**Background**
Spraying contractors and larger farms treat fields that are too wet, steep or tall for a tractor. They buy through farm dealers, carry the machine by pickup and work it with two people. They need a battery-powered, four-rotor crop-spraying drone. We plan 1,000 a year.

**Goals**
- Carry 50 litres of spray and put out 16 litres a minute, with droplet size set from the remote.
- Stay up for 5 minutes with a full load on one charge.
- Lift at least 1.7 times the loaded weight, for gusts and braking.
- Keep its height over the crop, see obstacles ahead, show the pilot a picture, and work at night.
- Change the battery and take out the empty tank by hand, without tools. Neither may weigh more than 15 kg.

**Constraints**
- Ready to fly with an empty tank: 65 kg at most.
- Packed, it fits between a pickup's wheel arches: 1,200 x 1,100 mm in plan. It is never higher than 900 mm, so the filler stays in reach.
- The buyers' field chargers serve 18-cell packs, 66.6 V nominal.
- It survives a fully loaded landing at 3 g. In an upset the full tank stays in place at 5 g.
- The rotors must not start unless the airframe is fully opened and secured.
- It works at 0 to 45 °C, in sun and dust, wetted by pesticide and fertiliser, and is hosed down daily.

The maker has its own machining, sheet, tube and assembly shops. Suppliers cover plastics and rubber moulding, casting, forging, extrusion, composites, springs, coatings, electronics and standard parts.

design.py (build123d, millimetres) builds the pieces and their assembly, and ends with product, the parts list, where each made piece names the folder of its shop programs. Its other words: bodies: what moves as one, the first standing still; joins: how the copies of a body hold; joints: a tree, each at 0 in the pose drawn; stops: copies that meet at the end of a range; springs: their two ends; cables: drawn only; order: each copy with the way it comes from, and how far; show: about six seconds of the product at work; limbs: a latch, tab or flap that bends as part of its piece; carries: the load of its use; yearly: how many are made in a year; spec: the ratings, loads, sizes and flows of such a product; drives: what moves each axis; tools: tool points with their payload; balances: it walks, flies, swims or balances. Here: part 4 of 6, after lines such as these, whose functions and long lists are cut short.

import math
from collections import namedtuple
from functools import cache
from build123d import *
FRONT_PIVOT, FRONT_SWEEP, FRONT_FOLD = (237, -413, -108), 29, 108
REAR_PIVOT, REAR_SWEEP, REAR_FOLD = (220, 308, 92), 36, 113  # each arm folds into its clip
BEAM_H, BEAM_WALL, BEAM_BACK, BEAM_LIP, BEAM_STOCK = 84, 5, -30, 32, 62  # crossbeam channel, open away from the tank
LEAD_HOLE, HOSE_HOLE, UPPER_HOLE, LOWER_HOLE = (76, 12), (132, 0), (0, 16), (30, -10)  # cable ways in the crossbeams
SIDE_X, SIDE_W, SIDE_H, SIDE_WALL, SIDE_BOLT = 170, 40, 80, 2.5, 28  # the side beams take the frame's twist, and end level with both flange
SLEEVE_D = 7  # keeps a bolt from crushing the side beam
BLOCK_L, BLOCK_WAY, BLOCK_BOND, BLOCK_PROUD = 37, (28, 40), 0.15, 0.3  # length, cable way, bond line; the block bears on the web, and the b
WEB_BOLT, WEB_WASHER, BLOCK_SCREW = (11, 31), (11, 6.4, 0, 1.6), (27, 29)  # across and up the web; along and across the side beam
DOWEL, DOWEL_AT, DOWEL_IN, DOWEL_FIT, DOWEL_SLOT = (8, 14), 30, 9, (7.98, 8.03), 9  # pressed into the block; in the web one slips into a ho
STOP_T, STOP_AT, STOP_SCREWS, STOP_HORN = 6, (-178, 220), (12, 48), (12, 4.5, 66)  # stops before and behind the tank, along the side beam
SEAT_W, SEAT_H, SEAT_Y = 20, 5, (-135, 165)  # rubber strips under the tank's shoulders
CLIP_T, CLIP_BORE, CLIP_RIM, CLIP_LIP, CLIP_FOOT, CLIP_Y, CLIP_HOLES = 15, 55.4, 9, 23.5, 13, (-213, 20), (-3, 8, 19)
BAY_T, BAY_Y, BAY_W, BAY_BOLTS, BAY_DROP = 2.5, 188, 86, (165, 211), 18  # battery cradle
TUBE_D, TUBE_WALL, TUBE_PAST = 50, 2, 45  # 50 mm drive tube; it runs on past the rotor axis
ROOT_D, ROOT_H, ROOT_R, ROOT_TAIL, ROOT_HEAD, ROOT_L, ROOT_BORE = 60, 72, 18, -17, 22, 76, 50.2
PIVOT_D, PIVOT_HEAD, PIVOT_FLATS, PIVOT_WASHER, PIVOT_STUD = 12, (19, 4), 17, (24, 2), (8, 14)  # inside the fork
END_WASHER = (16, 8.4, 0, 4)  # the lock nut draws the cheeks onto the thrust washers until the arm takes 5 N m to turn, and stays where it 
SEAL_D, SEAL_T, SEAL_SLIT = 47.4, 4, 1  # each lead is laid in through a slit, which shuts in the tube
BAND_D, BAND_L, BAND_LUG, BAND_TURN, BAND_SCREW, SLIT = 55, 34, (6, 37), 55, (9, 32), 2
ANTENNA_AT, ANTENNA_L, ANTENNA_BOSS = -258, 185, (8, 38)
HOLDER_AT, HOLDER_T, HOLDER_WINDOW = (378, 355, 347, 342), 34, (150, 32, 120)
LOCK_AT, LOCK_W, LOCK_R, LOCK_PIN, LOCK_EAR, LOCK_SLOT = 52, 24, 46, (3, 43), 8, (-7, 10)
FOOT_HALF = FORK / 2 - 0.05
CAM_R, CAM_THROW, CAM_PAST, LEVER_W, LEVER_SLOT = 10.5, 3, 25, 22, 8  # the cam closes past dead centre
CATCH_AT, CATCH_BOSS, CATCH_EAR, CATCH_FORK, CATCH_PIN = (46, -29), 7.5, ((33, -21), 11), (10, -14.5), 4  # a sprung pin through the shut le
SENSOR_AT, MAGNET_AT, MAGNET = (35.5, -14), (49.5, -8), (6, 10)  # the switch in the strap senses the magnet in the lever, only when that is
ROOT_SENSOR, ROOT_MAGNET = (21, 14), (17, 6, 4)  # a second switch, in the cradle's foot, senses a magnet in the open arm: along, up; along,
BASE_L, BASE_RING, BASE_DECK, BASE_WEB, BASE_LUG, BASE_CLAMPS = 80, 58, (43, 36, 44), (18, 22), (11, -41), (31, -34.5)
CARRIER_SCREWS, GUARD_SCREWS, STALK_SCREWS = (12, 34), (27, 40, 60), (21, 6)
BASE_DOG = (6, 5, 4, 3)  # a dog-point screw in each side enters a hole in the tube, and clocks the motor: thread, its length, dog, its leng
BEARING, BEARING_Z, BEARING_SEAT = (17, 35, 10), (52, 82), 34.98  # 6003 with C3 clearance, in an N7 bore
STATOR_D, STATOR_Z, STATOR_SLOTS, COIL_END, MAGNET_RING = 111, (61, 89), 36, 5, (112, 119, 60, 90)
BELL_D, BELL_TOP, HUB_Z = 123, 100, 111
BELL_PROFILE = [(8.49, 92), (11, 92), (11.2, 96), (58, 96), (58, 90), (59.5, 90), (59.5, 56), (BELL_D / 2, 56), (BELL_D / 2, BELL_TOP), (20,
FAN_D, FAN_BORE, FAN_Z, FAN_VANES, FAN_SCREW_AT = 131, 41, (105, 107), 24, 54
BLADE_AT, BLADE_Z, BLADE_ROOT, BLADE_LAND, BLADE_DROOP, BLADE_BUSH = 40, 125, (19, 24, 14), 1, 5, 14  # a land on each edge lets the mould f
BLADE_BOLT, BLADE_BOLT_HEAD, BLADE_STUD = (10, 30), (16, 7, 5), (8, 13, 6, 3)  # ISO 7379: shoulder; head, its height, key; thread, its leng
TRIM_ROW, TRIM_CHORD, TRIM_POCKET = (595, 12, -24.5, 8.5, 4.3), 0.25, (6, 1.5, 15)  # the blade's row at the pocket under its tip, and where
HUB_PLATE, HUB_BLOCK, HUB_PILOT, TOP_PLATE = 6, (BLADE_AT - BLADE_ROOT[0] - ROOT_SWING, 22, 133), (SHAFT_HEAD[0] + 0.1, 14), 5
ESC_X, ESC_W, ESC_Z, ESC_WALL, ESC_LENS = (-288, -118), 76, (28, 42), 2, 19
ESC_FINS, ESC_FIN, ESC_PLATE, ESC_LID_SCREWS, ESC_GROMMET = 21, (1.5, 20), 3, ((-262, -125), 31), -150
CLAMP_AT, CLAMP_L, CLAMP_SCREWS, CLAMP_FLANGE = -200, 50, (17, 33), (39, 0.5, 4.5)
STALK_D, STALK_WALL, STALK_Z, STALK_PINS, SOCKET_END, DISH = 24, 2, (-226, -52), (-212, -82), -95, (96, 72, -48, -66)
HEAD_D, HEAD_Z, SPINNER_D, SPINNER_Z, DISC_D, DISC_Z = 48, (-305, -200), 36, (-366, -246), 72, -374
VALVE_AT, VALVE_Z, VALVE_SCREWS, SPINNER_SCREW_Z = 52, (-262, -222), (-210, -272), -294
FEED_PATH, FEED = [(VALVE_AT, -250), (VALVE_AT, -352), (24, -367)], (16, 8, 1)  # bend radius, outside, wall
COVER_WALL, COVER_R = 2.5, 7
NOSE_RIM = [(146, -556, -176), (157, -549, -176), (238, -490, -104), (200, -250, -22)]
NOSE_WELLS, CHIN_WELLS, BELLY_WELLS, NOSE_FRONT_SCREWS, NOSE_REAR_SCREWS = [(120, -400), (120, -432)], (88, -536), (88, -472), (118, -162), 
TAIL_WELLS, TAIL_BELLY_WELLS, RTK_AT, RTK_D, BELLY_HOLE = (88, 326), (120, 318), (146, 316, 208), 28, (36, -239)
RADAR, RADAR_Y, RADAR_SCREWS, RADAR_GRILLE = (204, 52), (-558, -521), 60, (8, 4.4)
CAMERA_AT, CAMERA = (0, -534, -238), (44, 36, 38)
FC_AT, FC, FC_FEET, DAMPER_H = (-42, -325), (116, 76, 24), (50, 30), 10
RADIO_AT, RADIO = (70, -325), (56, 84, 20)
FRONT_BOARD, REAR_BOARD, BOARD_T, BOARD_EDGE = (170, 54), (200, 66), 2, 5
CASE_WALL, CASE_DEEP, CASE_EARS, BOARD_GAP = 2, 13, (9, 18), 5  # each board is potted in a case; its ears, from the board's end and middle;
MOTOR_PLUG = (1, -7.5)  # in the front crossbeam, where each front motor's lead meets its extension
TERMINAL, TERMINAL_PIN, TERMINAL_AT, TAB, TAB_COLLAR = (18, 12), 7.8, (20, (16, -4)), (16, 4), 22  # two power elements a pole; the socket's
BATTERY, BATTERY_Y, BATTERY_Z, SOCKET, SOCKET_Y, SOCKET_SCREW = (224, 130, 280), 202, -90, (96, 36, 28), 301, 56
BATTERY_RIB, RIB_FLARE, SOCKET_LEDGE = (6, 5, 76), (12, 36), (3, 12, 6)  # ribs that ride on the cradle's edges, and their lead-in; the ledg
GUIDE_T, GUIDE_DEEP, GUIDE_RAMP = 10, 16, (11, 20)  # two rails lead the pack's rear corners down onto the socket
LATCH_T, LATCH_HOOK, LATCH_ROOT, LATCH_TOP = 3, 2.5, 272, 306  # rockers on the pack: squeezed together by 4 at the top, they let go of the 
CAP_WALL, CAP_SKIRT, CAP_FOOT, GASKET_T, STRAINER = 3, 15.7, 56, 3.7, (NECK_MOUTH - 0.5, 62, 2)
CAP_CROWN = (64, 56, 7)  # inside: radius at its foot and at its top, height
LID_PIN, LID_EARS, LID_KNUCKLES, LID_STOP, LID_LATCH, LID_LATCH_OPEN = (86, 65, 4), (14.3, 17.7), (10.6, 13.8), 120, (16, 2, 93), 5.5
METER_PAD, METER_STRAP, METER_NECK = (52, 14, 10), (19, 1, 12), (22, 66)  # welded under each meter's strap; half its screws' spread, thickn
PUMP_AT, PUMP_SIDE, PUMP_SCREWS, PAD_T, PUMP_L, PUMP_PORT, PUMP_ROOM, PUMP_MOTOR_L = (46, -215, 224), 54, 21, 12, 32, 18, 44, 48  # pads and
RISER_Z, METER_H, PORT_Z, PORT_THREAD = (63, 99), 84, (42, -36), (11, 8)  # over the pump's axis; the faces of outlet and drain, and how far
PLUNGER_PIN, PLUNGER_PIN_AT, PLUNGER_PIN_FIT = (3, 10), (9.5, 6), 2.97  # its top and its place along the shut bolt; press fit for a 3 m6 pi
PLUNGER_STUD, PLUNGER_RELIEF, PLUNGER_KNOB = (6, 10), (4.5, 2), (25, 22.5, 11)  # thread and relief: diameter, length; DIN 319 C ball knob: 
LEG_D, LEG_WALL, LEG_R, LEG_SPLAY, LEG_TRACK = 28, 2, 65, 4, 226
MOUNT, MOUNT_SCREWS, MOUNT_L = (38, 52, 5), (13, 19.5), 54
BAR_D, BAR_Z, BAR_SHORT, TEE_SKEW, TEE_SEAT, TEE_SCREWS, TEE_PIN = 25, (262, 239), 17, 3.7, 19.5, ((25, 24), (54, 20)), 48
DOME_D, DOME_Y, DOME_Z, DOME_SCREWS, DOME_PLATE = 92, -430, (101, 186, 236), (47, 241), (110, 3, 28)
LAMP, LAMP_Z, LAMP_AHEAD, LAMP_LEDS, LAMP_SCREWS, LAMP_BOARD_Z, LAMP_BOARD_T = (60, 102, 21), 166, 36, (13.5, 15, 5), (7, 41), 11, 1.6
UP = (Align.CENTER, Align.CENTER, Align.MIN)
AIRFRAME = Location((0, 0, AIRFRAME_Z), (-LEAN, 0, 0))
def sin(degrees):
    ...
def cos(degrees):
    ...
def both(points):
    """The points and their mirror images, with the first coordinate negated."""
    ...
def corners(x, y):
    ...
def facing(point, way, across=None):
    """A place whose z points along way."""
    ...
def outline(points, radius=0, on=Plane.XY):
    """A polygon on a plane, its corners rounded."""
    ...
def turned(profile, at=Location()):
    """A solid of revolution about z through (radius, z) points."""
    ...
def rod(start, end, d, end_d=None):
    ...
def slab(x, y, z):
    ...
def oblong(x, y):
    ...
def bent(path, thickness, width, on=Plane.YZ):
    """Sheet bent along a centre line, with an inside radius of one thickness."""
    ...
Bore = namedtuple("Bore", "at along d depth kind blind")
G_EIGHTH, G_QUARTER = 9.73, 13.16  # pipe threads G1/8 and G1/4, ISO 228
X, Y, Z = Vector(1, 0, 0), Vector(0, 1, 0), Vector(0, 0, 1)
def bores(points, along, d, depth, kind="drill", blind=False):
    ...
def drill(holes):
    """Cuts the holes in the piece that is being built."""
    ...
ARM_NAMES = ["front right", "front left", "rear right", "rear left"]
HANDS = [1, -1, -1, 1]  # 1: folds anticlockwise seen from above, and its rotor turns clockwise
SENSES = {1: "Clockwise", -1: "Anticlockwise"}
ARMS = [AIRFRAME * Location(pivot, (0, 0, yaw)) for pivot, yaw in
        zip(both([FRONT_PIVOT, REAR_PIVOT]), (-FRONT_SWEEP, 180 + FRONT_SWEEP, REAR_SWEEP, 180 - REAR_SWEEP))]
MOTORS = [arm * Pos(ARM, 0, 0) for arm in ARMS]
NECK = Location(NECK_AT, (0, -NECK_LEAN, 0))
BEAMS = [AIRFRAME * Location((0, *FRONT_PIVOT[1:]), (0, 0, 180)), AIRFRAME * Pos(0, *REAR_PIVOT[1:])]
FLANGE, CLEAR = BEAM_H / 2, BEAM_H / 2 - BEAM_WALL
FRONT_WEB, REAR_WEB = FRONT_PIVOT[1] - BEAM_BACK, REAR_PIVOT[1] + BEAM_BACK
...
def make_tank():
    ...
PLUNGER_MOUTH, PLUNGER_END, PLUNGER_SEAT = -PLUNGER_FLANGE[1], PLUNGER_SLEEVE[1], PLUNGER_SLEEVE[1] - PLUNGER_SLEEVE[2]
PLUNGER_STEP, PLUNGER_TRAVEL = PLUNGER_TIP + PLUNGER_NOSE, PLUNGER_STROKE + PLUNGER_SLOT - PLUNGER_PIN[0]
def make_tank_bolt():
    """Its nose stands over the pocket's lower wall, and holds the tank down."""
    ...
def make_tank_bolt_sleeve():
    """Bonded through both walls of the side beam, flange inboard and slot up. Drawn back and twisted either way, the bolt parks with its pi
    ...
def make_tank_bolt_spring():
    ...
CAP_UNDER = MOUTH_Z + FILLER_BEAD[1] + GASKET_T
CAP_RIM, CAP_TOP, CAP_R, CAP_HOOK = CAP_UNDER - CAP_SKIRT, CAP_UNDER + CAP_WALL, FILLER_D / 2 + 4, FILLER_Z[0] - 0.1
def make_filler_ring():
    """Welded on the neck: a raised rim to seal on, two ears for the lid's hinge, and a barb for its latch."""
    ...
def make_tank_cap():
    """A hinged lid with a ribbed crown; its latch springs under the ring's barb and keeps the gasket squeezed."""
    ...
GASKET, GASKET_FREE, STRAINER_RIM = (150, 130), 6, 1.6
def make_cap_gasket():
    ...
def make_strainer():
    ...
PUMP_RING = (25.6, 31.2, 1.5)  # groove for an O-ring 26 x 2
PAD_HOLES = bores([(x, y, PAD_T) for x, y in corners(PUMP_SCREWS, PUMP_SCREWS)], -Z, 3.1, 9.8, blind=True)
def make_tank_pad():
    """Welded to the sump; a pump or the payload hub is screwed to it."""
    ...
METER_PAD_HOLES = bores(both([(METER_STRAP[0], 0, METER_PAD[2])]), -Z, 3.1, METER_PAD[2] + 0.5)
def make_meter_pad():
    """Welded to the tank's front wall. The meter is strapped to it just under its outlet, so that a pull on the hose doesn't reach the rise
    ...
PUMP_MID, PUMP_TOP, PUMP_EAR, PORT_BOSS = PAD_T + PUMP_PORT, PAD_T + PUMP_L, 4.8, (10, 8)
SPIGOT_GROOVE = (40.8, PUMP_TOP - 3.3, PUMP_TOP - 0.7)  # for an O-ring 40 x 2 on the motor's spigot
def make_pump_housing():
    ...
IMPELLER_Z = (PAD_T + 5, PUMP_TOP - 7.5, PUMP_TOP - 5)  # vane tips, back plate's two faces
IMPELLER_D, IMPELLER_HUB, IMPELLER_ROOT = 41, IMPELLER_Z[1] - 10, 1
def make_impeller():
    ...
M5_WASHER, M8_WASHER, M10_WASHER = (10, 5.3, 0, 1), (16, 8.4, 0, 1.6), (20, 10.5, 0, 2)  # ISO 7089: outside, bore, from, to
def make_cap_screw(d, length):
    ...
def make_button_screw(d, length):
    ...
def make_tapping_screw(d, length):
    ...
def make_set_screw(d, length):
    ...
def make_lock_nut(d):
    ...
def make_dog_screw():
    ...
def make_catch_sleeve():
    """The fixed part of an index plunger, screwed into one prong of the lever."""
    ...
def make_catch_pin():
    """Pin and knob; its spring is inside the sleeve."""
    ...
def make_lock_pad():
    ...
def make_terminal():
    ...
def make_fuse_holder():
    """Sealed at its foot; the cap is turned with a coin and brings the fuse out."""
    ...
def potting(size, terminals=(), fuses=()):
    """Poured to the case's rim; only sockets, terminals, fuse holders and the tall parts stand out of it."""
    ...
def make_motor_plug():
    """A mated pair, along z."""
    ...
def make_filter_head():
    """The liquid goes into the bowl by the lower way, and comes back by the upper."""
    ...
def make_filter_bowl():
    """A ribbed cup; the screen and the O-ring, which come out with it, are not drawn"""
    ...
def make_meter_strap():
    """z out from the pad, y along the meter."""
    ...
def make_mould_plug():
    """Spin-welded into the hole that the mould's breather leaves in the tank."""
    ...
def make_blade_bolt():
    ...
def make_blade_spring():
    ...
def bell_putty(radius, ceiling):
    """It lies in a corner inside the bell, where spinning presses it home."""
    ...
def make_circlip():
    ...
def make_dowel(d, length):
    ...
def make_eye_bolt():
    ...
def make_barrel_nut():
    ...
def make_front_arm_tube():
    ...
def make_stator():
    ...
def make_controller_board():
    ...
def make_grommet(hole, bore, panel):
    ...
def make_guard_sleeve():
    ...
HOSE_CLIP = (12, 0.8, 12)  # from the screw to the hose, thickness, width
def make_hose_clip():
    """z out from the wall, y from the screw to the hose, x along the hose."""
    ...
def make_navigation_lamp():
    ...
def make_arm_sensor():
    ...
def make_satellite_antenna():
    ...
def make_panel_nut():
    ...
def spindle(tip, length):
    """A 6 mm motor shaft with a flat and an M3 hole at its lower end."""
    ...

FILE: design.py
def make_drip_valve():
    low, high = VALVE_Z
    with BuildPart() as valve:
        add(slab((HEAD_D / 2 - 2, HEAD_D / 2 + 4), (-7, 7), (VALVE_SCREWS[1] - 6, VALVE_SCREWS[0] + 6)))
        add(rod((0, 0, -300), (0, 0, -200), HEAD_D), mode=Mode.SUBTRACT)
        add(slab((HEAD_D / 2 + 1, VALVE_AT), (-5, 5), (low + 8, high - 8)))
        add(turned([(0, low), (8, low), (10, low + 4), (10, high - 12), (8, high - 10), (8, high), (6.5, high), (6.5, high + 8), (0, high + 8)], Pos(VALVE_AT, 0)))
        with BuildSketch(Plane((VALVE_AT, 0, low + 1))):
            RegularPolygon(10, 6, major_radius=False)
        extrude(amount=6)  # the compression nut
        drill(bores([(HEAD_D / 2 + 4, 0, z) for z in VALVE_SCREWS], -X, 3.4, 6) + bores([(VALVE_AT, 0, low)], Z, FEED[1] - 0.08, FEED_PATH[0][1] - low) + bores([(VALVE_AT, 0, low)], Z, 6, 50))
    return valve.part


def make_pump_motor():
    with BuildPart() as motor:
        with BuildSketch(Plane.XY.offset(PUMP_TOP)):
            RectangleRounded(PUMP_SIDE, PUMP_SIDE, 6)
            with Locations(corners(PUMP_SCREWS, PUMP_SCREWS)):
                Circle(2.15, mode=Mode.SUBTRACT)
        extrude(amount=4)
        add(turned([(0, PUMP_TOP - 4), (21.85, PUMP_TOP - 4), (21.85, PUMP_TOP), (25, PUMP_TOP), (25, PUMP_TOP + PUMP_MOTOR_L - 3), (22, PUMP_TOP + PUMP_MOTOR_L), (0, PUMP_TOP + PUMP_MOTOR_L)]))
        add(ring(PUMP_ROOM + 1, *SPIGOT_GROOVE), mode=Mode.SUBTRACT)
        drill(bores([(0, 0, PUMP_TOP - 4)], Z, SPINDLE_D + 0.1, 34))
    return motor.part


def make_pump_spindle():
    return spindle(IMPELLER_Z[1] - 8, PUMP_TOP + 30 - IMPELLER_Z[1] + 7.95)


def make_o_ring(bore):
    with BuildPart() as seal:
        Torus(bore / 2 + 1, 1)
    return seal.part


def make_drain_plug():
    with BuildPart() as plug:
        add(turned([(0, -PORT_THREAD[1]), (G_EIGHTH / 2, -PORT_THREAD[1]), (G_EIGHTH / 2, 0), (8, 0), (8, 3), (0, 3)]))
        with BuildSketch():
            RegularPolygon(6.5, 6, major_radius=False)
        extrude(amount=10)
    return plug.part


def make_flow_meter():
    """Meter, shut-off coil and outlet stem in one; a union nut draws it onto the riser, so that it needn't turn."""
    with BuildPart() as meter:
        add(turned([(G_QUARTER / 2, 0), (10, 0), (11, 22), (14.5, 26), (14.5, 54), (11, 58), (11, METER_H - 10), (6, METER_H - 10), (6, METER_H), (4, METER_H), (4, PORT_THREAD[0] + 2), (G_QUARTER / 2, PORT_THREAD[0] + 2)]))
        with BuildSketch(Plane.XY.offset(1)):
            RegularPolygon(11, 6, major_radius=False)
            Circle(9, mode=Mode.SUBTRACT)
        extrude(amount=12)
        add(rod((-22, 0, 40), (20, 0, 40), 24) - rod((0, 0, 0), (0, 0, 80), 8))
    return meter.part


HUB_PLUGS = (10, 32)  # flow meter, pump


def make_payload_hub():
    with BuildPart() as hub:
        with BuildSketch(Plane.XY.offset(PAD_T)):
            RectangleRounded(76, PUMP_SIDE, 6)
            with Locations(corners(PUMP_SCREWS, PUMP_SCREWS)):
                Circle(2.15, mode=Mode.SUBTRACT)
        extrude(amount=4)
        extrude(outline(corners(37, 15), 4, Plane.XY.offset(PAD_T)), 20)
        add([rod((x, 14, PAD_T + 12), (x, 22, PAD_T + 12), 8) for x in (0, *HUB_PLUGS, *(-x for x in HUB_PLUGS))])
        add(rod((0, 0, 2), (0, 0, PAD_T), 14))  # the level gauge's pressure cell
    return hub.part


def make_vent():
    """Its lips open inward as the tank empties."""
    with BuildPart() as vent:
        add(turned([(0, -14), (1, -14), (4, -CAP_WALL - 3), (4.8, -CAP_WALL), (4, -CAP_WALL), (4, 0), (10, 0), (8, 2.5), (2.5, 3), (2.5, -CAP_WALL - 3), (0, -13.4)]))
    return vent.part


def make_tank_bolt_knob():
    d, height, depth = PLUNGER_KNOB
    with BuildPart() as knob:
        with Locations((0, 0, height - d / 2)):
            Sphere(d / 2)
        split(bisect_by=Plane.XY)
        Cylinder(PLUNGER_STUD[0] / 2, depth + 1, align=UP, mode=Mode.SUBTRACT)
    return knob.part


def make_tank_seat():
    with BuildPart() as seat:
        add(slab((-SEAT_W / 2, SEAT_W / 2), SEAT_Y, (0, SEAT_H)))
    return seat.part


RADAR_HOLES = (bores(both([(RADAR_SCREWS, RADAR_Y[1], NOSE_RIM[0][2])]), -Y, 4, 8, "tap")
               + [Bore(h.at + h.along * COVER_WALL, h.along, 4, 10, "tap", False) for h in NOSE_HOLES[::2]])


def make_forward_radar():
    """An oval radome with a raised bezel round a perforated face, and an ear at each end for the nose cover."""
    z = NOSE_RIM[0][2]
    with BuildPart() as radar:
        for y, depth, less, mode in ((RADAR_Y[0], 8, 0, Mode.ADD), (RADAR_Y[0] + 8, RADAR_Y[1] - RADAR_Y[0] - 8, 6, Mode.ADD), (RADAR_Y[0], 1.2, 7, Mode.SUBTRACT)):
            with BuildSketch(Plane.XZ.offset(-y)):
                with Locations((0, z)):
                    SlotOverall(RADAR[0] - less, RADAR[1] - less)
            extrude(amount=-depth, mode=mode)
        pitch, eye = RADAR_GRILLE
        eyes = [((k + row % 2 / 2) * pitch, row * pitch * sin(60)) for row in range(-2, 3) for k in range(-12, 13)]
        with BuildSketch(Plane.XZ.offset(-RADAR_Y[0])):
            with Locations([(a, z + b) for a, b in eyes if math.hypot(max(abs(a) - (RADAR[0] - RADAR[1]) / 2, 0), b) < RADAR[1] / 2 - 7]):
                RegularPolygon(eye / 2, 6, major_radius=False, rotation=30)
        extrude(amount=-2.5, mode=Mode.SUBTRACT)
        for hole in RADAR_HOLES[2:]:
            add(rod(hole.at, hole.at + hole.along * 9.5, 10))
        add(slab((-NOSE_FRONT_SCREWS[0], NOSE_FRONT_SCREWS[0]), (RADAR_Y[0] + 9, RADAR_Y[0] + 14), (NOSE_FRONT_SCREWS[1] - 4, NOSE_FRONT_SCREWS[1] + 4)))
        drill(RADAR_HOLES)
    return radar.part


def make_camera():
    with BuildPart() as camera:
        with Locations((0, 6, 0)):
            Box(*CAMERA)
        fillet(camera.edges().filter_by(Axis.Y), 5)
        add(rod((0, -11, -2), (0, -14.5, -2), 24, 21))
        add(rod((0, -14.5, -2), (0, -13, -2), 14, 10), mode=Mode.SUBTRACT)
        drill(bores([(CAMERA[0] / 2, 0, 0)], -X, 4.3, CAMERA[0] + 1))
    return camera.part


DOME_THREADS = bores([hole.at + Y * (DOME_PLATE[1] - DOME_Y) for hole in DOME_HOLES[2:]], Y, 4, 9, "tap")


def make_belly_radar():
    low, seam, high = DOME_Z
    with BuildPart() as radar:
        add(turned([(0, low), (DOME_D / 2 - 3, low), (DOME_D / 2, low + 3), (DOME_D / 2, seam), (DOME_D / 2 - 7, seam), (DOME_D / 2 - 7, high), (0, high)]))
        with BuildSketch(Plane.XY.offset(seam)):
            with PolarLocations(DOME_D / 2 - 4.5, 14):
                Rectangle(8, 5)
        extrude(amount=high - seam)
        front, half = DOME_THREADS[0].at.Y, DOME_PLATE[0] / 2 - 2
        add(slab((-half, half), (front, front + 12), (DOME_SCREWS[1] - 8, BAR_Z[0] - BAR_D / 2 - 1)))  # its mounting rail, under the crossbar
        add(slab((-28, 28), (front, -20), (high - 8, high)))
        drill(DOME_THREADS)
    return radar.part


def make_flight_controller():
    with BuildPart() as case:
        extrude(outline(corners(FC[0] / 2, FC[1] / 2), 5), 3)
        extrude(outline(corners(FC_FEET[0] - 6, FC[1] / 2), 3), FC[2] - 6)
        add([slab((x - 1, x + 1), (-16, FC[1] / 2 - 3), (10, FC[2])) for x in range(-39, 40, 6)])
        add([rod((x, -FC[1] / 2 - 5, 10), (x, -FC[1] / 2 + 1, 10), 12) for x in (-26, 0, 26)])
        drill(bores([(x, y, 3) for x, y in corners(*FC_FEET)], -Z, 3.4, 4))
    return case.part


def make_damper():
    with BuildPart() as damper:
        add(turned([(0, -5), (1.5, -5), (1.5, 0), (5, 0), (4.2, DAMPER_H / 2), (5, DAMPER_H), (1.5, DAMPER_H), (1.5, DAMPER_H - 5), (0, DAMPER_H - 5)]))
    return damper.part


def make_radio():
    with BuildPart() as case:
        extrude(outline(corners(RADIO[0] / 2, RADIO[1] / 2), 4), RADIO[2])
        extrude(outline(corners(7, RADIO[1] / 2 + 10), 4), 3)
        drill(bores([(x - RADIO_AT[0], y - RADIO_AT[1], 3) for x, y in RADIO_SCREWS], -Z, 3.4, 4))
    return case.part


BATTERY_PINS, LATCH_X = both([(26, 0)]), SOCKET[0] / 2 + SOCKET_LEDGE[0] + 0.3

def make_battery():
    """A ribbed case with flared guide ribs and rebates, a power button, a carrying strap, and the plug between two rocker latches."""
    w, d, h = BATTERY[0] / 2, BATTERY[1] / 2, BATTERY[2]
    plug, over = REAR_OVER + SOCKET[2] + 1 - BATTERY_Z, SOCKET_Y - BATTERY_Y
    hook, (proud, wide, high), (flare, rise) = plug - SOCKET_LEDGE[2] - 1.4, BATTERY_RIB, RIB_FLARE
    rail, back = GUIDE_X - GUIDE_T / 2 - 0.4, REAR_WEB - GUIDE_DEEP - 0.3 - BATTERY_Y
    with BuildPart() as pack:
        extrude(outline(corners(w, d), 10), h)
        chamfer(pack.edges().group_by(Axis.Z)[-1], 6)
        add([slab((x - 4, x + 4), (y - 4, y + 4), (24, h - 46)) for x in range(-90, 91, 15) for y in (-d, d)], mode=Mode.SUBTRACT)
        extrude(outline(oblong((2 - SOCKET[0] / 2, SOCKET[0] / 2 - 2), (0, over + SOCKET[1] / 2)), 5, Plane.XY.offset(plug)), h - plug - 2)
        add([turned([(0, -16), (1.5, -16), (4, -11), (4, 0), (0, 0)], Pos(x, over, plug)) for x, _ in BATTERY_PINS])
        for s in (1, -1):
            edge, lead = BAY_Y - BATTERY_Y + s * (BAY_W / 2 + 0.7), flare if s > 0 else flare / 3
            extrude(outline([(edge + s * lead, 0), (edge + s * (lead + 2), 0), (edge + s * (lead + 2), rise), (edge + s * wide, high), (edge, high), (edge, rise)], on=Plane.YZ), w + proud, both=True)
            extrude(outline([(s * (rail - 8), 0), (s * w, 0), (s * w, plug), (s * rail, plug), (s * rail, 22)], on=Plane.XZ.offset(-back)), d - back, dir=Y, mode=Mode.SUBTRACT)
            inside, outside, neck = LATCH_X, LATCH_X + LATCH_T, SOCKET[0] / 2 - 3
            latch = [(inside, hook), (inside - LATCH_HOOK - 0.3, hook), (inside, hook - 8), (outside, hook - 8), (outside, LATCH_TOP - 16), (outside + 3, LATCH_TOP - 12), (outside + 3, LATCH_TOP), (inside, LATCH_TOP),
                     (inside, LATCH_ROOT + 1), (neck, LATCH_ROOT + 1), (neck, LATCH_ROOT - 1), (inside, LATCH_ROOT - 1)]
            extrude(outline([(s * x, z) for x, z in latch], on=Plane.XZ.offset(-over)), SOCKET_LEDGE[1] - 2, both=True)
        add(rod((0, over - 10, h - 3), (0, over - 10, h), 16))
        add(bent([(-82, h - 6), (-46, h + 24), (46, h + 24), (82, h - 6)], 6, 24, Plane.XZ))
    return pack.part


def make_battery_socket():
    """Funnels lead the pack's pins in. Each pole goes down through the flange in a moulded collar, and ends in a copper tab."""
    y = REAR_PIVOT[1] + TAB_Y - SOCKET_Y
    with BuildPart() as socket:
        extrude(outline(corners(SOCKET[0] / 2, SOCKET[1] / 2), 4), SOCKET[2])
        extrude(outline(corners(SOCKET_SCREW + 4.5, 8), 3), 4)
        extrude(outline(corners(SOCKET[0] / 2 + SOCKET_LEDGE[0], SOCKET_LEDGE[1]), on=Plane.XY.offset(SOCKET[2])), -SOCKET_LEDGE[2])
        add([rod((x, y, 0), (x, y, -BEAM_WALL), d - 0.4) for x, d in both([(TERMINAL_AT[0], TAB_COLLAR)]) + [(0, 12)]])
        add([slab((x - TAB[0] / 2, x + TAB[0] / 2), (y - TAB[1] / 2, y + TAB[1] / 2), (TERMINAL_AT[1][1] - FLANGE - 8, 0)) for x, _ in both([TERMINAL_AT])])
        add([rod((x, 0, SOCKET[2]), (x, 0, SOCKET[2] - 4), 14, 8) for x, _ in BATTERY_PINS], mode=Mode.SUBTRACT)
        drill(bores([(x, 0, SOCKET[2]) for x, _ in BATTERY_PINS], -Z, 8.05, 17) + bores(both([(SOCKET_SCREW, 0, 4)]), -Z, 4.3, 5)
              + bores([(x, y + TAB[1] / 2, z - FLANGE) for x, z in TERMINALS], -Y, 6.6, TAB[1] + 0.5))
    return socket.part


# ================================================================ Where every copy lies

PLACES = {}  # piece: [(place, body, arm or side)]
LOCKS = [arm * facing((LOCK_AT, 0, 0), X * hand, Y * hand) for arm, hand in zip(ARMS, HANDS)]
HUBS = [motor * Rot(0, 0, 90) for motor in MOTORS]
SIDES = ["right", "left"]


def put(name, places, body="frame", tag=None):
    PLACES.setdefault(name, []).extend((place, body, tag) for place in (places if isinstance(places, list) else [places]))


def into(place, points, along):
    """Screws with their heads on the points and their shanks along that way."""
    return [place * facing(p, -Vector(along)) for p in points]


def in_holes(place, holes, over=0):
    return [place * facing(h.at - h.along * over, -h.along) for h in holes]


def copies(name, piece):
    return [place * piece for place, _, _ in PLACES[name]]


def place_frame():
    deck = AIRFRAME * DECK
    for front, beam, name in zip((True, False), BEAMS, ("Front", "Rear")):
        put(f"{name} crossbeam", beam)
        size = FRONT_BOARD if front else REAR_BOARD
        for part, over in (("Web washer", 0), ("Web screw", WEB_WASHER[3])):
            put(part, into(beam, both([(SIDE_X + x, BEAM_BACK + BEAM_WALL + over, z) for x, z in WEB_BOLTS]), -Y))
        leads = both([((FRONT_PIVOT if front else REAR_PIVOT)[0] - LEAD_HOLE[0], LEAD_HOLE[1])])
        put("Flange grommet", [beam * facing((*p, way * CLEAR), Z * way) for p in leads for way in ((-1,) if front else (-1, 1))], tag=name)
        case, board = beam * facing((0, BEAM_BACK + BEAM_WALL, 0), Y, -X), "Front board" if front else "Power board"
        put(f"{board} case", case)
        put(board, case * Pos(0, 0, BOARD_GAP))
        put(f"{board} potting", case)
        put("Case screw" if front else "Guide screw", [case * Pos(x, y, 3) for x, y in case_ears(size)])
        if not front:
            put("Terminal", [case * Pos(*at, BOARD_GAP + BOARD_T) for at in TERMINALS])
            put("Fuse holder", [case * Pos(*at, BOARD_GAP + BOARD_T) for at in FUSES])
            put("Terminal screw", [case * Pos(*at, BOARD_GAP + BOARD_T + TERMINAL[1] + TAB[1]) for at in TERMINALS])
            put("Terminal boot", [case * Pos(x, 0, CASE_DEEP) for x, _ in both([TERMINAL_AT])])
            put("Battery guide", [beam * facing((s * GUIDE_X, BEAM_BACK, 0), X, Y) for s in (1, -1)])
        for s in (1, -1):
            mount = beam * Location((s * leg_x(FRONT_PIVOT if front else REAR_PIVOT), 0, -FLANGE), (0, 0, 90 - 90 * s))
            put("Leg mount", mount)
            put("Mount screw", into(mount, [(x, y, -MOUNT[2]) for x, y in corners(*MOUNT_SCREWS)], Z))
            put("Leg screw", in_holes(mount, MOUNT_HOLES[4:5]))
            tee = tee_place(front, s)
            back = Y * math.copysign(1, direction(tee, Y).Y)
            put("Tee half", tee)
            put("Tee mirror half", tee)
            for screw, points, seat in (("Tee pin", TEE_PINS, TEE_SEAT), ("Tee screw", TEE_BOLTS, TEE_FLANGE)):
                put(screw, into(tee, [Vector(x, 0, z) - back * seat for x, z in points], back))
                put("Tee nut", into(tee, [Vector(x, 0, z) + back * seat for x, z in points], -back))
            clip = AIRFRAME * facing((s * SIDE_OUT, CLIP_Y[not front], side_z(CLIP_Y[not front])), Y * -s, X * s)
            put("Lower arm clip" if front else "Upper arm clip", clip)
            put("Clip screw", [clip * facing(h.at + X * CLIP_FOOT, X) for h in clip_holes(front)])
        put(f"{name} crossbar", Pos(0, *tuple(tee.position)[1:]))
    put("Harness grommet", [BEAMS[0] * Pos(*UPPER_HOLE, CLEAR)] + [BEAMS[0] * facing((*p, -CLEAR), -Z) for p in both([LOWER_HOLE])])
    put("Battery cradle", AIRFRAME * Pos(0, BAY_Y, 0))
    for s in (1, -1):
        side = SIDES[s < 0]
        put("Side beam", deck * Pos(s * SIDE_X, 0, 0), tag=side)
        for block in (deck * Location((s * SIDE_X, 0, 0), (turn, 0, 0)) * Pos(0, -SIDE_L / 2, 0) for turn in (0, 180)):
            put("Corner block", block, tag=side)
            put("Corner dowel", in_holes(block, BLOCK_HOLES[4:6], -DOWEL_IN), tag=side)
            put("Side washer", in_holes(block, BLOCK_HOLES[6:], SIDE_WALL + BLOCK_BOND), tag=side)
            put("Side screw", in_holes(block, BLOCK_HOLES[6:], SIDE_WALL + BLOCK_BOND + M5_WASHER[3]), tag=side)
        put("Crush sleeve", into(deck, [(s * SIDE_OUT, y, z) for y, z in SLEEVES], -s * X))
        put("Motor plug", BEAMS[0] * facing((-s * SIDE_X, *MOTOR_PLUG), Y, X))
        put("Tank stop", [deck * facing((s * (SIDE_IN - STOP_T / 2), y, 0), X * math.copysign(1, y), Y * math.copysign(1, y)) for y in STOP_AT], tag=side)
        put("Stop screw", into(deck, [(s * SIDE_OUT, y, z) for y, z in STOP_BOLTS], -s * X))
        put("Cradle bolt", into(AIRFRAME, [(s * SIDE_OUT, y, z) for y, z in BAY_SCREWS], -s * X))
        put("Hose clip", AIRFRAME * facing((s * (SIDE_IN - BAY_T), *BAY_SCREWS[1]), -s * X, Vector(0, cos(30), sin(30)) * -s))
        put("Cradle nut", into(AIRFRAME, [(s * (SIDE_IN - BAY_T - k * HOSE_CLIP[1]), y, z) for k, (y, z) in enumerate(BAY_SCREWS)], s * X))
        put("Tank seat", deck * Pos(s * SIDE_X, 0, SIDE_H / 2))
        leg = Location(leg_plane(s))
        put("Leg", leg)
        lamp = leg * facing(on_leg(True, LAMP_Z)[0] - X * LAMP_AHEAD, -X, Z)
        for name in ("Lamp housing", "Lamp yoke"):
            put(name, lamp)
        put("Lamp grommet", lamp * Pos(LAMP_CABLE))
        put("Hose grommet", BEAMS[1] * facing((s * HOSE_HOLE[0], BEAM_BACK, HOSE_HOLE[1]), Y))
        put("Lamp board", lamp * Pos(0, 0, LAMP_BOARD_Z))
        put("Lamp lens", lamp * Pos(0, 0, LAMP_LENS_Z))
        put("Lamp board screw", [lamp * Pos(0, k * LAMP_SCREWS[1], LAMP_BOARD_Z + LAMP_BOARD_T) for k in (1, -1)])
        put("Lamp yoke screw", in_holes(lamp, LAMP_HOLES[:2], YOKE_T))
        put("Lamp bolt", into(lamp, [(s * (LEG_D / 2 + YOKE_T), 0, -LAMP_AHEAD)], -s * X))
        put("Lamp nut", into(lamp, [(-s * (LEG_D / 2 + YOKE_T), 0, -LAMP_AHEAD)], s * X))
    put("Belly radar bracket", Location())
    put("Belly radar", Pos(0, DOME_Y, 0))
    put("Belly radar screw", in_holes(Pos(0, DOME_Y, 0), DOME_THREADS, DOME_PLATE[1]))
    put("Radar bracket bolt", in_holes(Location(), DOME_HOLES[:2]))
    put("Radar bracket nut", into(Location(), both([(DOME_PLATE[2], BAR_Y + BAR_D / 2, BAR_Z[0])]), -Y))


def place_avionics():
    for name in ("Nose cover", "Nose belly", "Nose keel", "Tail cover", "Tail belly", "Nose bracket", "Forward radar", "Avionics tray"):
        put(name, AIRFRAME)
    for name, wells in WELLS.items():
        put("Chin screw" if name == "Nose belly" else "Cover screw", [AIRFRAME * facing((x, y, seat + way * COVER_WALL), Z * way) for x, y, seat, way in wells], tag=name)
    put("Cover screw", in_holes(AIRFRAME, NOSE_HOLES[::2]), tag="Nose cover")
    put("Nose screw", in_holes(AIRFRAME, NOSE_HOLES[1::2]))
    put("Belly grommet", in_holes(AIRFRAME, BELLY_HOLES, -COVER_WALL))
    put("Nose bracket screw", in_holes(AIRFRAME, NOSE_BRACKET_HOLES[:2]))
    put("Forward radar screw", in_holes(AIRFRAME, NOSE_BRACKET_HOLES[2:4]))
    yoke = AIRFRAME * Pos(0, CAMERA_AT[1], CHIN_SEAT)
    put("Camera yoke", yoke)
    put("Camera yoke screw", in_holes(yoke, CAMERA_YOKE_HOLES[:2]))
    put("Camera", AIRFRAME * Pos(CAMERA_AT))
    put("Camera bolt", in_holes(yoke, CAMERA_YOKE_HOLES[2:3]))
    put("Camera nut", in_holes(yoke, CAMERA_YOKE_HOLES[3:]))
    put("Tray screw", in_holes(AIRFRAME, TRAY_HOLES[:2]))
    put("Damper", [AIRFRAME * Pos(*p, TRAY_Z) for p in DAMPERS])
    put("Flight controller", AIRFRAME * Pos(*FC_AT, TRAY_Z + DAMPER_H))
    put("Radio", AIRFRAME * Pos(*RADIO_AT, TRAY_Z))
    put("Avionics screw", [AIRFRAME * Pos(*p, TRAY_Z + DAMPER_H + 3) for p in DAMPERS] + [AIRFRAME * Pos(*p, TRAY_Z + 3) for p in RADIO_SCREWS])
    put("Satellite antenna", [AIRFRAME * Pos(p) for p in both([RTK_AT])])
    put("Antenna nut", [AIRFRAME * facing((x, y, z - COVER_WALL), -Z) for x, y, z in both([RTK_AT])])
    put("Battery", AIRFRAME * Pos(0, BATTERY_Y, BATTERY_Z))
    put("Battery socket", AIRFRAME * Pos(0, SOCKET_Y, REAR_OVER))
    put("Socket screw", [AIRFRAME * Pos(p) for p in both([(SOCKET_SCREW, SOCKET_Y, REAR_OVER + 4)])])


def place_tank():
    put("Tank", Location())
    put("Strainer", NECK)
    put("Filler ring", NECK)
    put("Lid pin", NECK * facing((LID_PIN[0], -18, LID_PIN[1]), Y))
    put("Cap gasket", NECK * Pos(0, 0, CAP_UNDER - GASKET_FREE), "lid")
    put("Tank cap", NECK, "lid")
    put("Vent", NECK * Pos(0, 0, CAP_TOP + CAP_CROWN[2]), "lid")
    put("Mould plug", in_holes(Location(), TANK_HOLES[-1:]))
    put("Tank pad", PUMPS + [SUMP_FRONT])
    put("Payload hub", SUMP_FRONT)
    put("Hub screw", in_holes(SUMP_FRONT, PAD_HOLES, 4))
    put("Pad seal", [pad * Pos(0, 0, PAD_T - PUMP_RING[2] / 2) for pad in (*PUMPS, SUMP_FRONT)])
    for side, pump in zip(SIDES, PUMPS):
        for name in ("Pump housing", "Pump motor"):
            put(name, pump, tag=side)
        for name, place in (("Pump spindle", pump), ("Impeller", pump), ("Impeller screw", pump * facing((0, 0, IMPELLER_HUB), -Z))):
            put(name, place, f"{side} impeller", side)
        put("Pump seal", pump * Pos(0, 0, sum(SPIGOT_GROOVE[1:]) / 2), tag=side)
        put("Pump screw", in_holes(pump, PAD_HOLES, PUMP_L + 4), tag=side)
        put("Drain plug", pump * facing((0, PORT_Z[1], PUMP_MID), -Y), tag=side)
        outlet = pump * facing((0, PORT_Z[0], PUMP_MID), Y, Z)
        put("Filter head", outlet, tag=side)
        put("Filter bowl", outlet, f"{side} bowl", side)
        neck = point(pump, 0, RISER_Z[1] - PORT_THREAD[0] + METER_NECK[1], PUMP_MID)
        pad = facing(neck + Y * (METER_NECK[0] / 2 + METER_PAD[2]), -Y, X)
        put("Meter pad", pad, tag=side)
        put("Meter strap", pad * Pos(0, 0, METER_PAD[2]), tag=side)
        put("Meter screw", in_holes(pad, METER_PAD_HOLES, METER_STRAP[1]), tag=side)
        put("Riser", pump * facing((0, 0, PUMP_MID), Y, Z), tag=side)
        put("Flow meter", pump * facing((0, RISER_Z[1] - PORT_THREAD[0], PUMP_MID), Y, -Z), tag=side)
    for side, lock in zip(SIDES, TANK_LOCKS):
        put("Tank bolt sleeve", lock, tag=side)
        put("Tank bolt spring", lock * Pos(0, 0, PLUNGER_STEP), tag=side)
        for name, place in (("Tank bolt", lock), ("Tank bolt pin", lock * facing((0, *PLUNGER_PIN_AT), -Y)), ("Tank bolt knob", lock * Pos(0, 0, PLUNGER_END))):
            put(name, place, f"{side} tank bolt", side)

def place_arm(i):
    arm, motor, lock, hub, hand, tag, front = ARMS[i], MOTORS[i], LOCKS[i], HUBS[i], HANDS[i], ARM_NAMES[i], i < 2
    on = lambda body, entries: [put(name, places, f"{tag} {body}" if body else "frame", tag) for name, places in entries.items()]
    cradle = arm * facing((LOCK_AT, 0, 0), X, Y * hand)
    fitting = arm * facing((0, 0, 0), Z * hand, X)
    band = arm * facing((folded_arm(front)[0], 0, 0), X, Y) * Rot(0, 0, hand * BAND_TURN)
    on("", {"Lock cradle": cradle, "Lock screw": in_holes(cradle, CRADLE_HOLES[2:6], FLANGE - FOOT_HALF), "Play screw": in_holes(cradle, CRADLE_HOLES[6:8], -1.44), "Root sensor": in_holes(cradle, CRADLE_HOLES[8:]),
            "Lock pin": [lock * Pos(LOCK_PIN[0], s * LOCK_PIN[1], -LOCK_W / 2) for s in (1, -1)],
            "Pivot bolt": arm * Pos(0, 0, FLANGE), "Pivot nut washer": arm * facing((0, 0, -FLANGE), -Z, X), "Pivot nut": arm * facing((0, 0, -FLANGE - END_WASHER[3]), -Z, X),
            "Pivot washer": [arm * facing((0, 0, s * WASHER_SEAT[1]), Z * s) for s in (1, -1)]})
    on("strap", {"Lock strap": lock, "Lock pad": lock, "Arm sensor": lock * facing((*SENSOR_AT, -hand * LOCK_W / 2), -Z * hand)})
    on("eye bolt", {"Eye bolt": lock * Pos(LOCK_PIN), "Barrel nut": lock * Pos(CAM_AT, LOCK_PIN[1])})
    catch = lock * facing((*CATCH_AT, -hand * LEVER_W / 2), -Z * hand)
    on("lever", {"Lock lever": lock, "Arm magnet": lock * facing((*MAGNET_AT, -hand * LEVER_W / 2), Z * hand), "Catch sleeve": catch})
    on("catch", {"Catch pin": catch})
    on("holder", {"Blade holder": arm * facing((HOLDER_AT[i], 0, 0), X * hand, Y * hand)})
    on("arm", {"Front arm tube" if front else "Rear arm tube": arm, "Arm root": fitting, "Root magnet": in_holes(fitting, ROOT_HOLES[1:], -ROOT_HOLES[1].depth),
               "Front cable seal" if front else "Rear cable seal": arm * facing((ROOT_TAIL + 2 + SEAL_T * (hand < 0), 0, 0), X * hand, Y * hand),
               "Wear band": band, "Band screw": in_holes(band, collar_holes(False)[:2]),
               "Base screw": in_holes(motor, BASE_HOLES[8:10]), "Dog screw": in_holes(motor, BASE_HOLES[-2:], BASE_DOG[1] - (BASE_RING - TUBE_D) / 2 + 0.1), "Carrier screw": in_holes(motor, CARRIER_HOLES, BASE_DECK[2] - BASE_DECK[1]),
               "Bearing outer ring": [motor * Pos(0, 0, z) for z in BEARING_Z], "Controller grommet": motor * Pos(ESC_GROMMET, 0, ESC_Z[0]),
               "Sink screw": [motor * Pos(x, y, ESC_Z[1] + ESC_PLATE) for x, y in ESC_LID_AT], "Tube clamp": [motor * Location((CLAMP_AT, 0, 0), (turn, 0, 0)) for turn in (0, 180)],
               "Clamp screw": into(motor, [(x, y, -CLAMP_FLANGE[2]) for x, y in CLAMP_AT_SCREWS], Z),
               **dict.fromkeys(("Guard sleeve", "Guard screw"), [place for s in (1, -1) for place in into(motor, both([(GUARD_SCREWS[0], s * GUARD_SCREWS[2], GUARD_SCREWS[1])]), -s * Y)]),
               **dict.fromkeys(("Motor base", "Stator carrier", "Stator", "Bearing spacer", "Bearing cover", "Left guard", "Right guard", "Navigation lamp",
                                "Controller tray", "Controller board", "Controller sink", "Controller lens"), motor)})
    on_bolts = lambda z, way=Z: [hub * facing((x, 0, z), way, X) for x in (BLADE_AT, -BLADE_AT)]
    on("rotor", {"Bearing inner ring": [motor * Pos(0, 0, z) for z in BEARING_Z], "Inner spacer": motor, "Circlip": motor * Pos(0, 0, GROOVE[2] - 1),
                 "Ring screw": [hub * Pos(x, y, FAN_Z[1]) for x, y in FAN_SCREWS], "Propeller plate": hub * Pos(0, 0, HUB_BLOCK[2]),
                 "Propeller screw": in_holes(hub, HUB_HOLES[:4], TOP_PLATE), "Blade bolt": on_bolts(HUB_Z),
                 "Blade spring washer": on_bolts(HUB_BLOCK[2] + TOP_PLATE), "Blade spring": on_bolts(HUB_BLOCK[2] + TOP_PLATE + M10_WASHER[3]),
                 "Blade nut washer": on_bolts(HUB_Z, -Z), "Blade nut": on_bolts(HUB_Z - M8_WASHER[3], -Z),
                 "Lower blade washer": on_bolts(HUB_Z + HUB_PLATE), "Upper blade washer": on_bolts(HUB_BLOCK[2] - 1),
                 **dict.fromkeys(("Motor shaft", "Rotor bell", "Magnet ring", "Lower bell putty", "Upper bell putty", "Cooling ring", "Propeller hub"), hub)})
    for k, s in enumerate((1, -1), 1):
        root = motor * Location((0, s * BLADE_AT, BLADE_Z), (0, 0, 180))
        on(f"blade {k}", {name: root for name in (f"{SENSES[hand]} spar", f"{SENSES[hand]} blade", "Blade bush")} | {"Blade putty": root * trim_place(-hand)})
    if front:
        return
    collar_at = motor * facing((ANTENNA_AT, 0, 0), X, -Z)
    on("arm", {"Antenna collar": collar_at, "Collar screw": in_holes(collar_at, collar_holes(True)[:2]), "Link antenna": motor * Pos(ANTENNA_AT, 0, -ANTENNA_BOSS[1]),
               "Lead grommet": motor * Pos(0, 0, BASE_LUG[1]),
               "Stalk mount screw": into(motor, [(x, y, DISH[3]) for x, y in corners(*STALK_SCREWS)], Z),
               "Stalk bolt": into(motor, [(0, -STALK_D / 2 - 3.45, STALK_PINS[1])], Y), "Stalk nut": into(motor, [(0, STALK_D / 2 + 3.45, STALK_PINS[1])], -Y),
               "Atomizer pin": in_holes(motor, HEAD_HOLES[:1]), "Valve screw": in_holes(motor, HEAD_HOLES[2:4], 4), "Atomizer motor screw": in_holes(motor, HEAD_HOLES[4:]),
               **dict.fromkeys(("Stalk mount", "Stalk", "Atomizer body", "Atomizer motor", "Drip valve", "Feed pipe"), motor)})
    on("disc", {"Atomizer spindle": motor, "Atomizer disc": motor, "Disc screw": motor * facing((0, 0, DISC_HUB[0]), -Z)})


place_frame()
place_avionics()
place_tank()
for index in range(4):
    place_arm(index)

if __name__ == "__main__":
    assembly = Compound(children=[
        *copies("Front crossbeam", make_front_crossbeam()),  # Front crossbeam
        *copies("Corner block", make_corner_block()),  # Corner block
        *copies("Corner dowel", make_dowel(*DOWEL)),  # Corner dowel
        *copies("Web washer", ring(*WEB_WASHER)),  # Web washer
        *copies("Web screw", make_cap_screw(6, 16)),  # Web screw
        *copies("Flange grommet", make_grommet(14, 11, BEAM_WALL)),  # Flange grommet
        *copies("Front board", make_front_board()),  # Front board
        *copies("Front board case", make_front_board_case()),  # Front board case
        *copies("Front board potting", potting(FRONT_BOARD)),  # Front board potting
        *copies("Case screw", make_button_screw(4, 8)),  # Case screw
        *copies("Power board case", make_power_board_case()),  # Power board case
        *copies("Power board potting", potting(REAR_BOARD, TERMINALS, FUSES)),  # Power board potting
        *copies("Fuse holder", make_fuse_holder()),  # Fuse holder
        *copies("Terminal", make_terminal()),  # Terminal
        *copies("Terminal screw", make_button_screw(6, 12)),  # Terminal screw
        *copies("Terminal boot", make_terminal_boot()),  # Terminal boot
        *copies("Battery guide", make_battery_guide()),  # Battery guide
        *copies("Guide screw", make_button_screw(4, 20)),  # Guide screw
        *copies("Motor plug", make_motor_plug()),  # Motor plug
        *copies("Leg mount", make_leg_mount()),  # Leg mount
        *copies("Mount screw", make_cap_screw(4, 10)),  # Mount screw
        *copies("Leg screw", make_cap_screw(5, 45)),  # Leg screw
        *copies("Tee half", make_tee_half()),  # Tee half
        *copies("Tee mirror half", make_tee_mirror_half()),  # Tee mirror half
        *copies("Tee pin", make_button_screw(4, 45)),  # Tee pin
        *copies("Tee nut", make_lock_nut(4)),  # Tee nut
        *copies("Tee screw", make_button_screw(4, 16)),  # Tee screw
        *copies("Lower arm clip", make_lower_arm_clip()),  # Lower arm clip
        *copies("Clip screw", make_button_screw(3, 16)),  # Clip screw
        *copies("Front crossbar", make_front_crossbar()),  # Front crossbar
        *copies("Rear crossbeam", make_rear_crossbeam()),  # Rear crossbeam
        *copies("Power board", make_power_board()),  # Power board
        *copies("Upper arm clip", make_upper_arm_clip()),  # Upper arm clip
        *copies("Rear crossbar", make_rear_crossbar()),  # Rear crossbar
        *copies("Harness grommet", make_grommet(22, 19, BEAM_WALL)),  # Harness grommet
        *copies("Battery cradle", make_battery_cradle()),  # Battery cradle
        *copies("Side beam", make_side_beam()),  # Side beam
        *copies("Crush sleeve", ring(SLEEVE_D - 0.1, 5.2, -SIDE_W, 0)),  # Crush sleeve
        *copies("Tank stop", make_tank_stop()),  # Tank stop
        *copies("Side washer", ring(*M5_WASHER)),  # Side washer
        *copies("Side screw", make_button_screw(5, 12)),  # Side screw
        *copies("Stop screw", make_button_screw(5, 45)),  # Stop screw
        *copies("Cradle bolt", make_button_screw(5, 50)),  # Cradle bolt
        *copies("Hose clip", make_hose_clip()),  # Hose clip
        *copies("Cradle nut", make_lock_nut(5)),  # Cradle nut
        *copies("Tank seat", make_tank_seat()),  # Tank seat
        *copies("Leg", make_leg()),  # Leg
        *copies("Lamp housing", make_lamp_housing()),  # Lamp housing
        *copies("Lamp yoke", make_lamp_yoke()),  # Lamp yoke
        *copies("Lamp grommet", make_grommet(5, 3.2, 2.5)),  # Lamp grommet
        *copies("Hose grommet", make_grommet(14, 11, BEAM_WALL)),  # Hose grommet
        *copies("Lamp board", make_lamp_board()),  # Lamp board
        *copies("Lamp lens", make_lamp_lens()),  # Lamp lens
        *copies("Lamp board screw", make_button_screw(3, 6)),  # Lamp board screw
        *copies("Lamp yoke screw", make_button_screw(3, 6)),  # Lamp yoke screw
        *copies("Lamp bolt", make_button_screw(5, 40)),  # Lamp bolt
        *copies("Lamp nut", make_lock_nut(5)),  # Lamp nut
        *copies("Belly radar bracket", make_belly_radar_bracket()),  # Belly radar bracket
        *copies("Belly radar", make_belly_radar()),  # Belly radar
        *copies("Belly radar screw", make_button_screw(4, 10)),  # Belly radar screw
        *copies("Radar bracket bolt", make_button_screw(4, 35)),  # Radar bracket bolt
        *copies("Radar bracket nut", make_lock_nut(4)),  # Radar bracket nut
        *copies("Nose cover", make_nose_cover()),  # Nose cover
        *copies("Nose belly", make_nose_belly()),  # Nose belly
        *copies("Nose keel", make_nose_keel()),  # Nose keel
        *copies("Tail cover", make_tail_cover()),  # Tail cover
        *copies("Tail belly", make_tail_belly()),  # Tail belly
        *copies("Nose bracket", make_nose_bracket()),  # Nose bracket
        *copies("Forward radar", make_forward_radar()),  # Forward radar
        *copies("Avionics tray", make_avionics_tray()),  # Avionics tray
        *copies("Chin screw", make_button_screw(3, 6)),  # Chin screw
        *copies("Cover screw", make_button_screw(4, 8)),  # Cover screw
        *copies("Nose screw", make_button_screw(3, 6)),  # Nose screw
        *copies("Belly grommet", make_grommet(22, 19, COVER_WALL)),  # Belly grommet
        *copies("Nose bracket screw", make_button_screw(4, 8)),  # Nose bracket screw
        *copies("Forward radar screw", make_button_screw(4, 10)),  # Forward radar screw
        *copies("Camera yoke", make_camera_yoke()),  # Camera yoke
        *copies("Camera yoke screw", make_button_screw(3, 6)),  # Camera yoke screw
        *copies("Camera", make_camera()),  # Camera
        *copies("Camera bolt", make_cap_screw(4, 55)),  # Camera bolt
        *copies("Camera nut", make_lock_nut(4)),  # Camera nut
        *copies("Tray screw", make_button_screw(4, 8)),  # Tray screw
        *copies("Damper", make_damper()),  # Damper
        *copies("Flight controller", make_flight_controller()),  # Flight controller
        *copies("Radio", make_radio()),  # Radio
        *copies("Avionics screw", make_button_screw(3, 6)),  # Avionics screw
        *copies("Satellite antenna", make_satellite_antenna()),  # Satellite antenna
        *copies("Antenna nut", make_panel_nut()),  # Antenna nut
        *copies("Battery", make_battery()),  # Battery
        *copies("Battery socket", make_battery_socket()),  # Battery socket
        *copies("Socket screw", make_cap_screw(4, 10)),  # Socket screw
        *copies("Tank", make_tank()),  # Tank
        *copies("Tank bolt sleeve", make_tank_bolt_sleeve()),  # Tank bolt sleeve
        *copies("Tank bolt spring", make_tank_bolt_spring()),  # Tank bolt spring
        *copies("Tank bolt", make_tank_bolt()),  # Tank bolt
        *copies("Tank bolt pin", make_dowel(*PLUNGER_PIN)),  # Tank bolt pin
        *copies("Tank bolt knob", make_tank_bolt_knob()),  # Tank bolt knob
        *copies("Strainer", make_strainer()),  # Strainer
        *copies("Filler ring", make_filler_ring()),  # Filler ring
        *copies("Cap gasket", make_cap_gasket()),  # Cap gasket
        *copies("Tank cap", make_tank_cap()),  # Tank cap
        *copies("Vent", make_vent()),  # Vent
        *copies("Lid pin", rod((0, 0, 0), (0, 0, 36), LID_PIN[2])),  # Lid pin
        *copies("Mould plug", make_mould_plug()),  # Mould plug
        *copies("Filter head", make_filter_head()),  # Filter head
        *copies("Filter bowl", make_filter_bowl()),  # Filter bowl
        *copies("Meter pad", make_meter_pad()),  # Meter pad
        *copies("Meter strap", make_meter_strap()),  # Meter strap
        *copies("Meter screw", make_tapping_screw(3.9, 9.5)),  # Meter screw
        *copies("Tank pad", make_tank_pad()),  # Tank pad
        *copies("Payload hub", make_payload_hub()),  # Payload hub
        *copies("Hub screw", make_tapping_screw(3.9, 13)),  # Hub screw
        *copies("Pad seal", make_o_ring(26)),  # Pad seal
        *copies("Pump housing", make_pump_housing()),  # Pump housing
        *copies("Pump motor", make_pump_motor()),  # Pump motor
        *copies("Pump spindle", make_pump_spindle()),  # Pump spindle
        *copies("Impeller", make_impeller()),  # Impeller
        *copies("Impeller screw", make_button_screw(3, 8)),  # Impeller screw
        *copies("Pump seal", make_o_ring(40)),  # Pump seal
        *copies("Pump screw", make_tapping_screw(3.9, 45)),  # Pump screw
        *copies("Drain plug", make_drain_plug()),  # Drain plug
        *copies("Riser", ring(G_QUARTER, 8, *RISER_Z)),  # Riser
        *copies("Flow meter", make_flow_meter()),  # Flow meter
        *copies("Lock cradle", make_lock_cradle()),  # Lock cradle
        *copies("Lock screw", make_button_screw(5, 12)),  # Lock screw
        *copies("Play screw", make_set_screw(5, 16)),  # Play screw
        *copies("Lock pin", make_dowel(6, LOCK_W)),  # Lock pin
        *copies("Arm sensor", make_arm_sensor()),  # Arm sensor
        *copies("Root sensor", make_arm_sensor()),  # Root sensor
        *copies("Root magnet", rod((0, 0, 0), (0, 0, ROOT_MAGNET[2]), ROOT_MAGNET[1])),  # Root magnet
        *copies("Pivot bolt", make_pivot_bolt()),  # Pivot bolt
        *copies("Pivot nut washer", ring(*END_WASHER)),  # Pivot nut washer
        *copies("Pivot nut", make_lock_nut(8)),  # Pivot nut
        *copies("Pivot washer", ring(PIVOT_WASHER[0], PIVOT_D + 0.2, 0, PIVOT_WASHER[1])),  # Pivot washer
        *copies("Lock strap", make_lock_strap()),  # Lock strap
        *copies("Arm magnet", rod((0, 0, 0), (0, 0, MAGNET[1]), MAGNET[0])),  # Arm magnet
        *copies("Eye bolt", make_eye_bolt()),  # Eye bolt
        *copies("Barrel nut", make_barrel_nut()),  # Barrel nut
        *copies("Lock lever", make_lock_lever()),  # Lock lever
        *copies("Lock pad", make_lock_pad()),  # Lock pad
        *copies("Catch sleeve", make_catch_sleeve()),  # Catch sleeve
        *copies("Catch pin", make_catch_pin()),  # Catch pin
        *copies("Blade holder", make_blade_holder()),  # Blade holder
        *copies("Front arm tube", make_front_arm_tube()),  # Front arm tube
        *copies("Arm root", make_arm_root()),  # Arm root
        *copies("Front cable seal", make_front_cable_seal()),  # Front cable seal
        *copies("Wear band", make_wear_band()),  # Wear band
        *copies("Band screw", make_cap_screw(3, 12)),  # Band screw
        *copies("Base screw", make_cap_screw(6, 22)),  # Base screw
        *copies("Dog screw", make_dog_screw()),  # Dog screw
        *copies("Carrier screw", make_cap_screw(4, 14)),  # Carrier screw
        *copies("Bearing outer ring", ring(BEARING[1], 23.3, 0, BEARING[2])),  # Bearing outer ring
        *copies("Controller grommet", make_grommet(20, 17, ESC_WALL)),  # Controller grommet
        *copies("Sink screw", make_tapping_screw(2.9, 13)),  # Sink screw
        *copies("Tube clamp", make_tube_clamp()),  # Tube clamp
        *copies("Clamp screw", make_tapping_screw(3.9, 22)),  # Clamp screw
        *copies("Guard sleeve", make_guard_sleeve()),  # Guard sleeve
        *copies("Guard screw", make_button_screw(4, 25)),  # Guard screw
        *copies("Motor base", make_motor_base()),  # Motor base
        *copies("Stator carrier", make_stator_carrier()),  # Stator carrier
        *copies("Stator", make_stator()),  # Stator
        *copies("Bearing spacer", make_bearing_spacer()),  # Bearing spacer
        *copies("Inner spacer", make_inner_spacer()),  # Inner spacer
        *copies("Bearing cover", make_bearing_cover()),  # Bearing cover
        *copies("Left guard", make_left_guard()),  # Left guard
        *copies("Right guard", make_right_guard()),  # Right guard
        *copies("Navigation lamp", make_navigation_lamp()),  # Navigation lamp
        *copies("Controller tray", make_controller_tray()),  # Controller tray
        *copies("Controller board", make_controller_board()),  # Controller board
        *copies("Controller sink", make_controller_sink()),  # Controller sink
        *copies("Controller lens", make_controller_lens()),  # Controller lens
        *copies("Bearing inner ring", ring(22.8, BEARING[0], 0, BEARING[2])),  # Bearing inner ring
        *copies("Circlip", make_circlip()),  # Circlip
        *copies("Ring screw", make_button_screw(3, 10)),  # Ring screw
        *copies("Propeller plate", make_propeller_plate()),  # Propeller plate
        *copies("Propeller screw", make_cap_screw(4, 40)),  # Propeller screw
        *copies("Blade bolt", make_blade_bolt()),  # Blade bolt
        *copies("Blade spring washer", ring(*M10_WASHER)),  # Blade spring washer
        *copies("Blade spring", make_blade_spring()),  # Blade spring
        *copies("Blade nut washer", ring(*M8_WASHER)),  # Blade nut washer
        *copies("Blade nut", make_lock_nut(BLADE_STUD[0])),  # Blade nut
        *copies("Blade putty", trim_cone(TRIM_POCKET[1])),  # Blade putty
        *copies("Lower bell putty", bell_putty(MAGNET_RING[1] / 2, MAGNET_RING[2])),  # Lower bell putty
        *copies("Upper bell putty", bell_putty(*BELL_PROFILE[3])),  # Upper bell putty
        *copies("Lower blade washer", ring(34, BLADE_BOLT[0] + 0.2, 0, 1)),  # Lower blade washer
        *copies("Upper blade washer", ring(34, BLADE_BOLT[0] + 0.2, 0, 1)),  # Upper blade washer
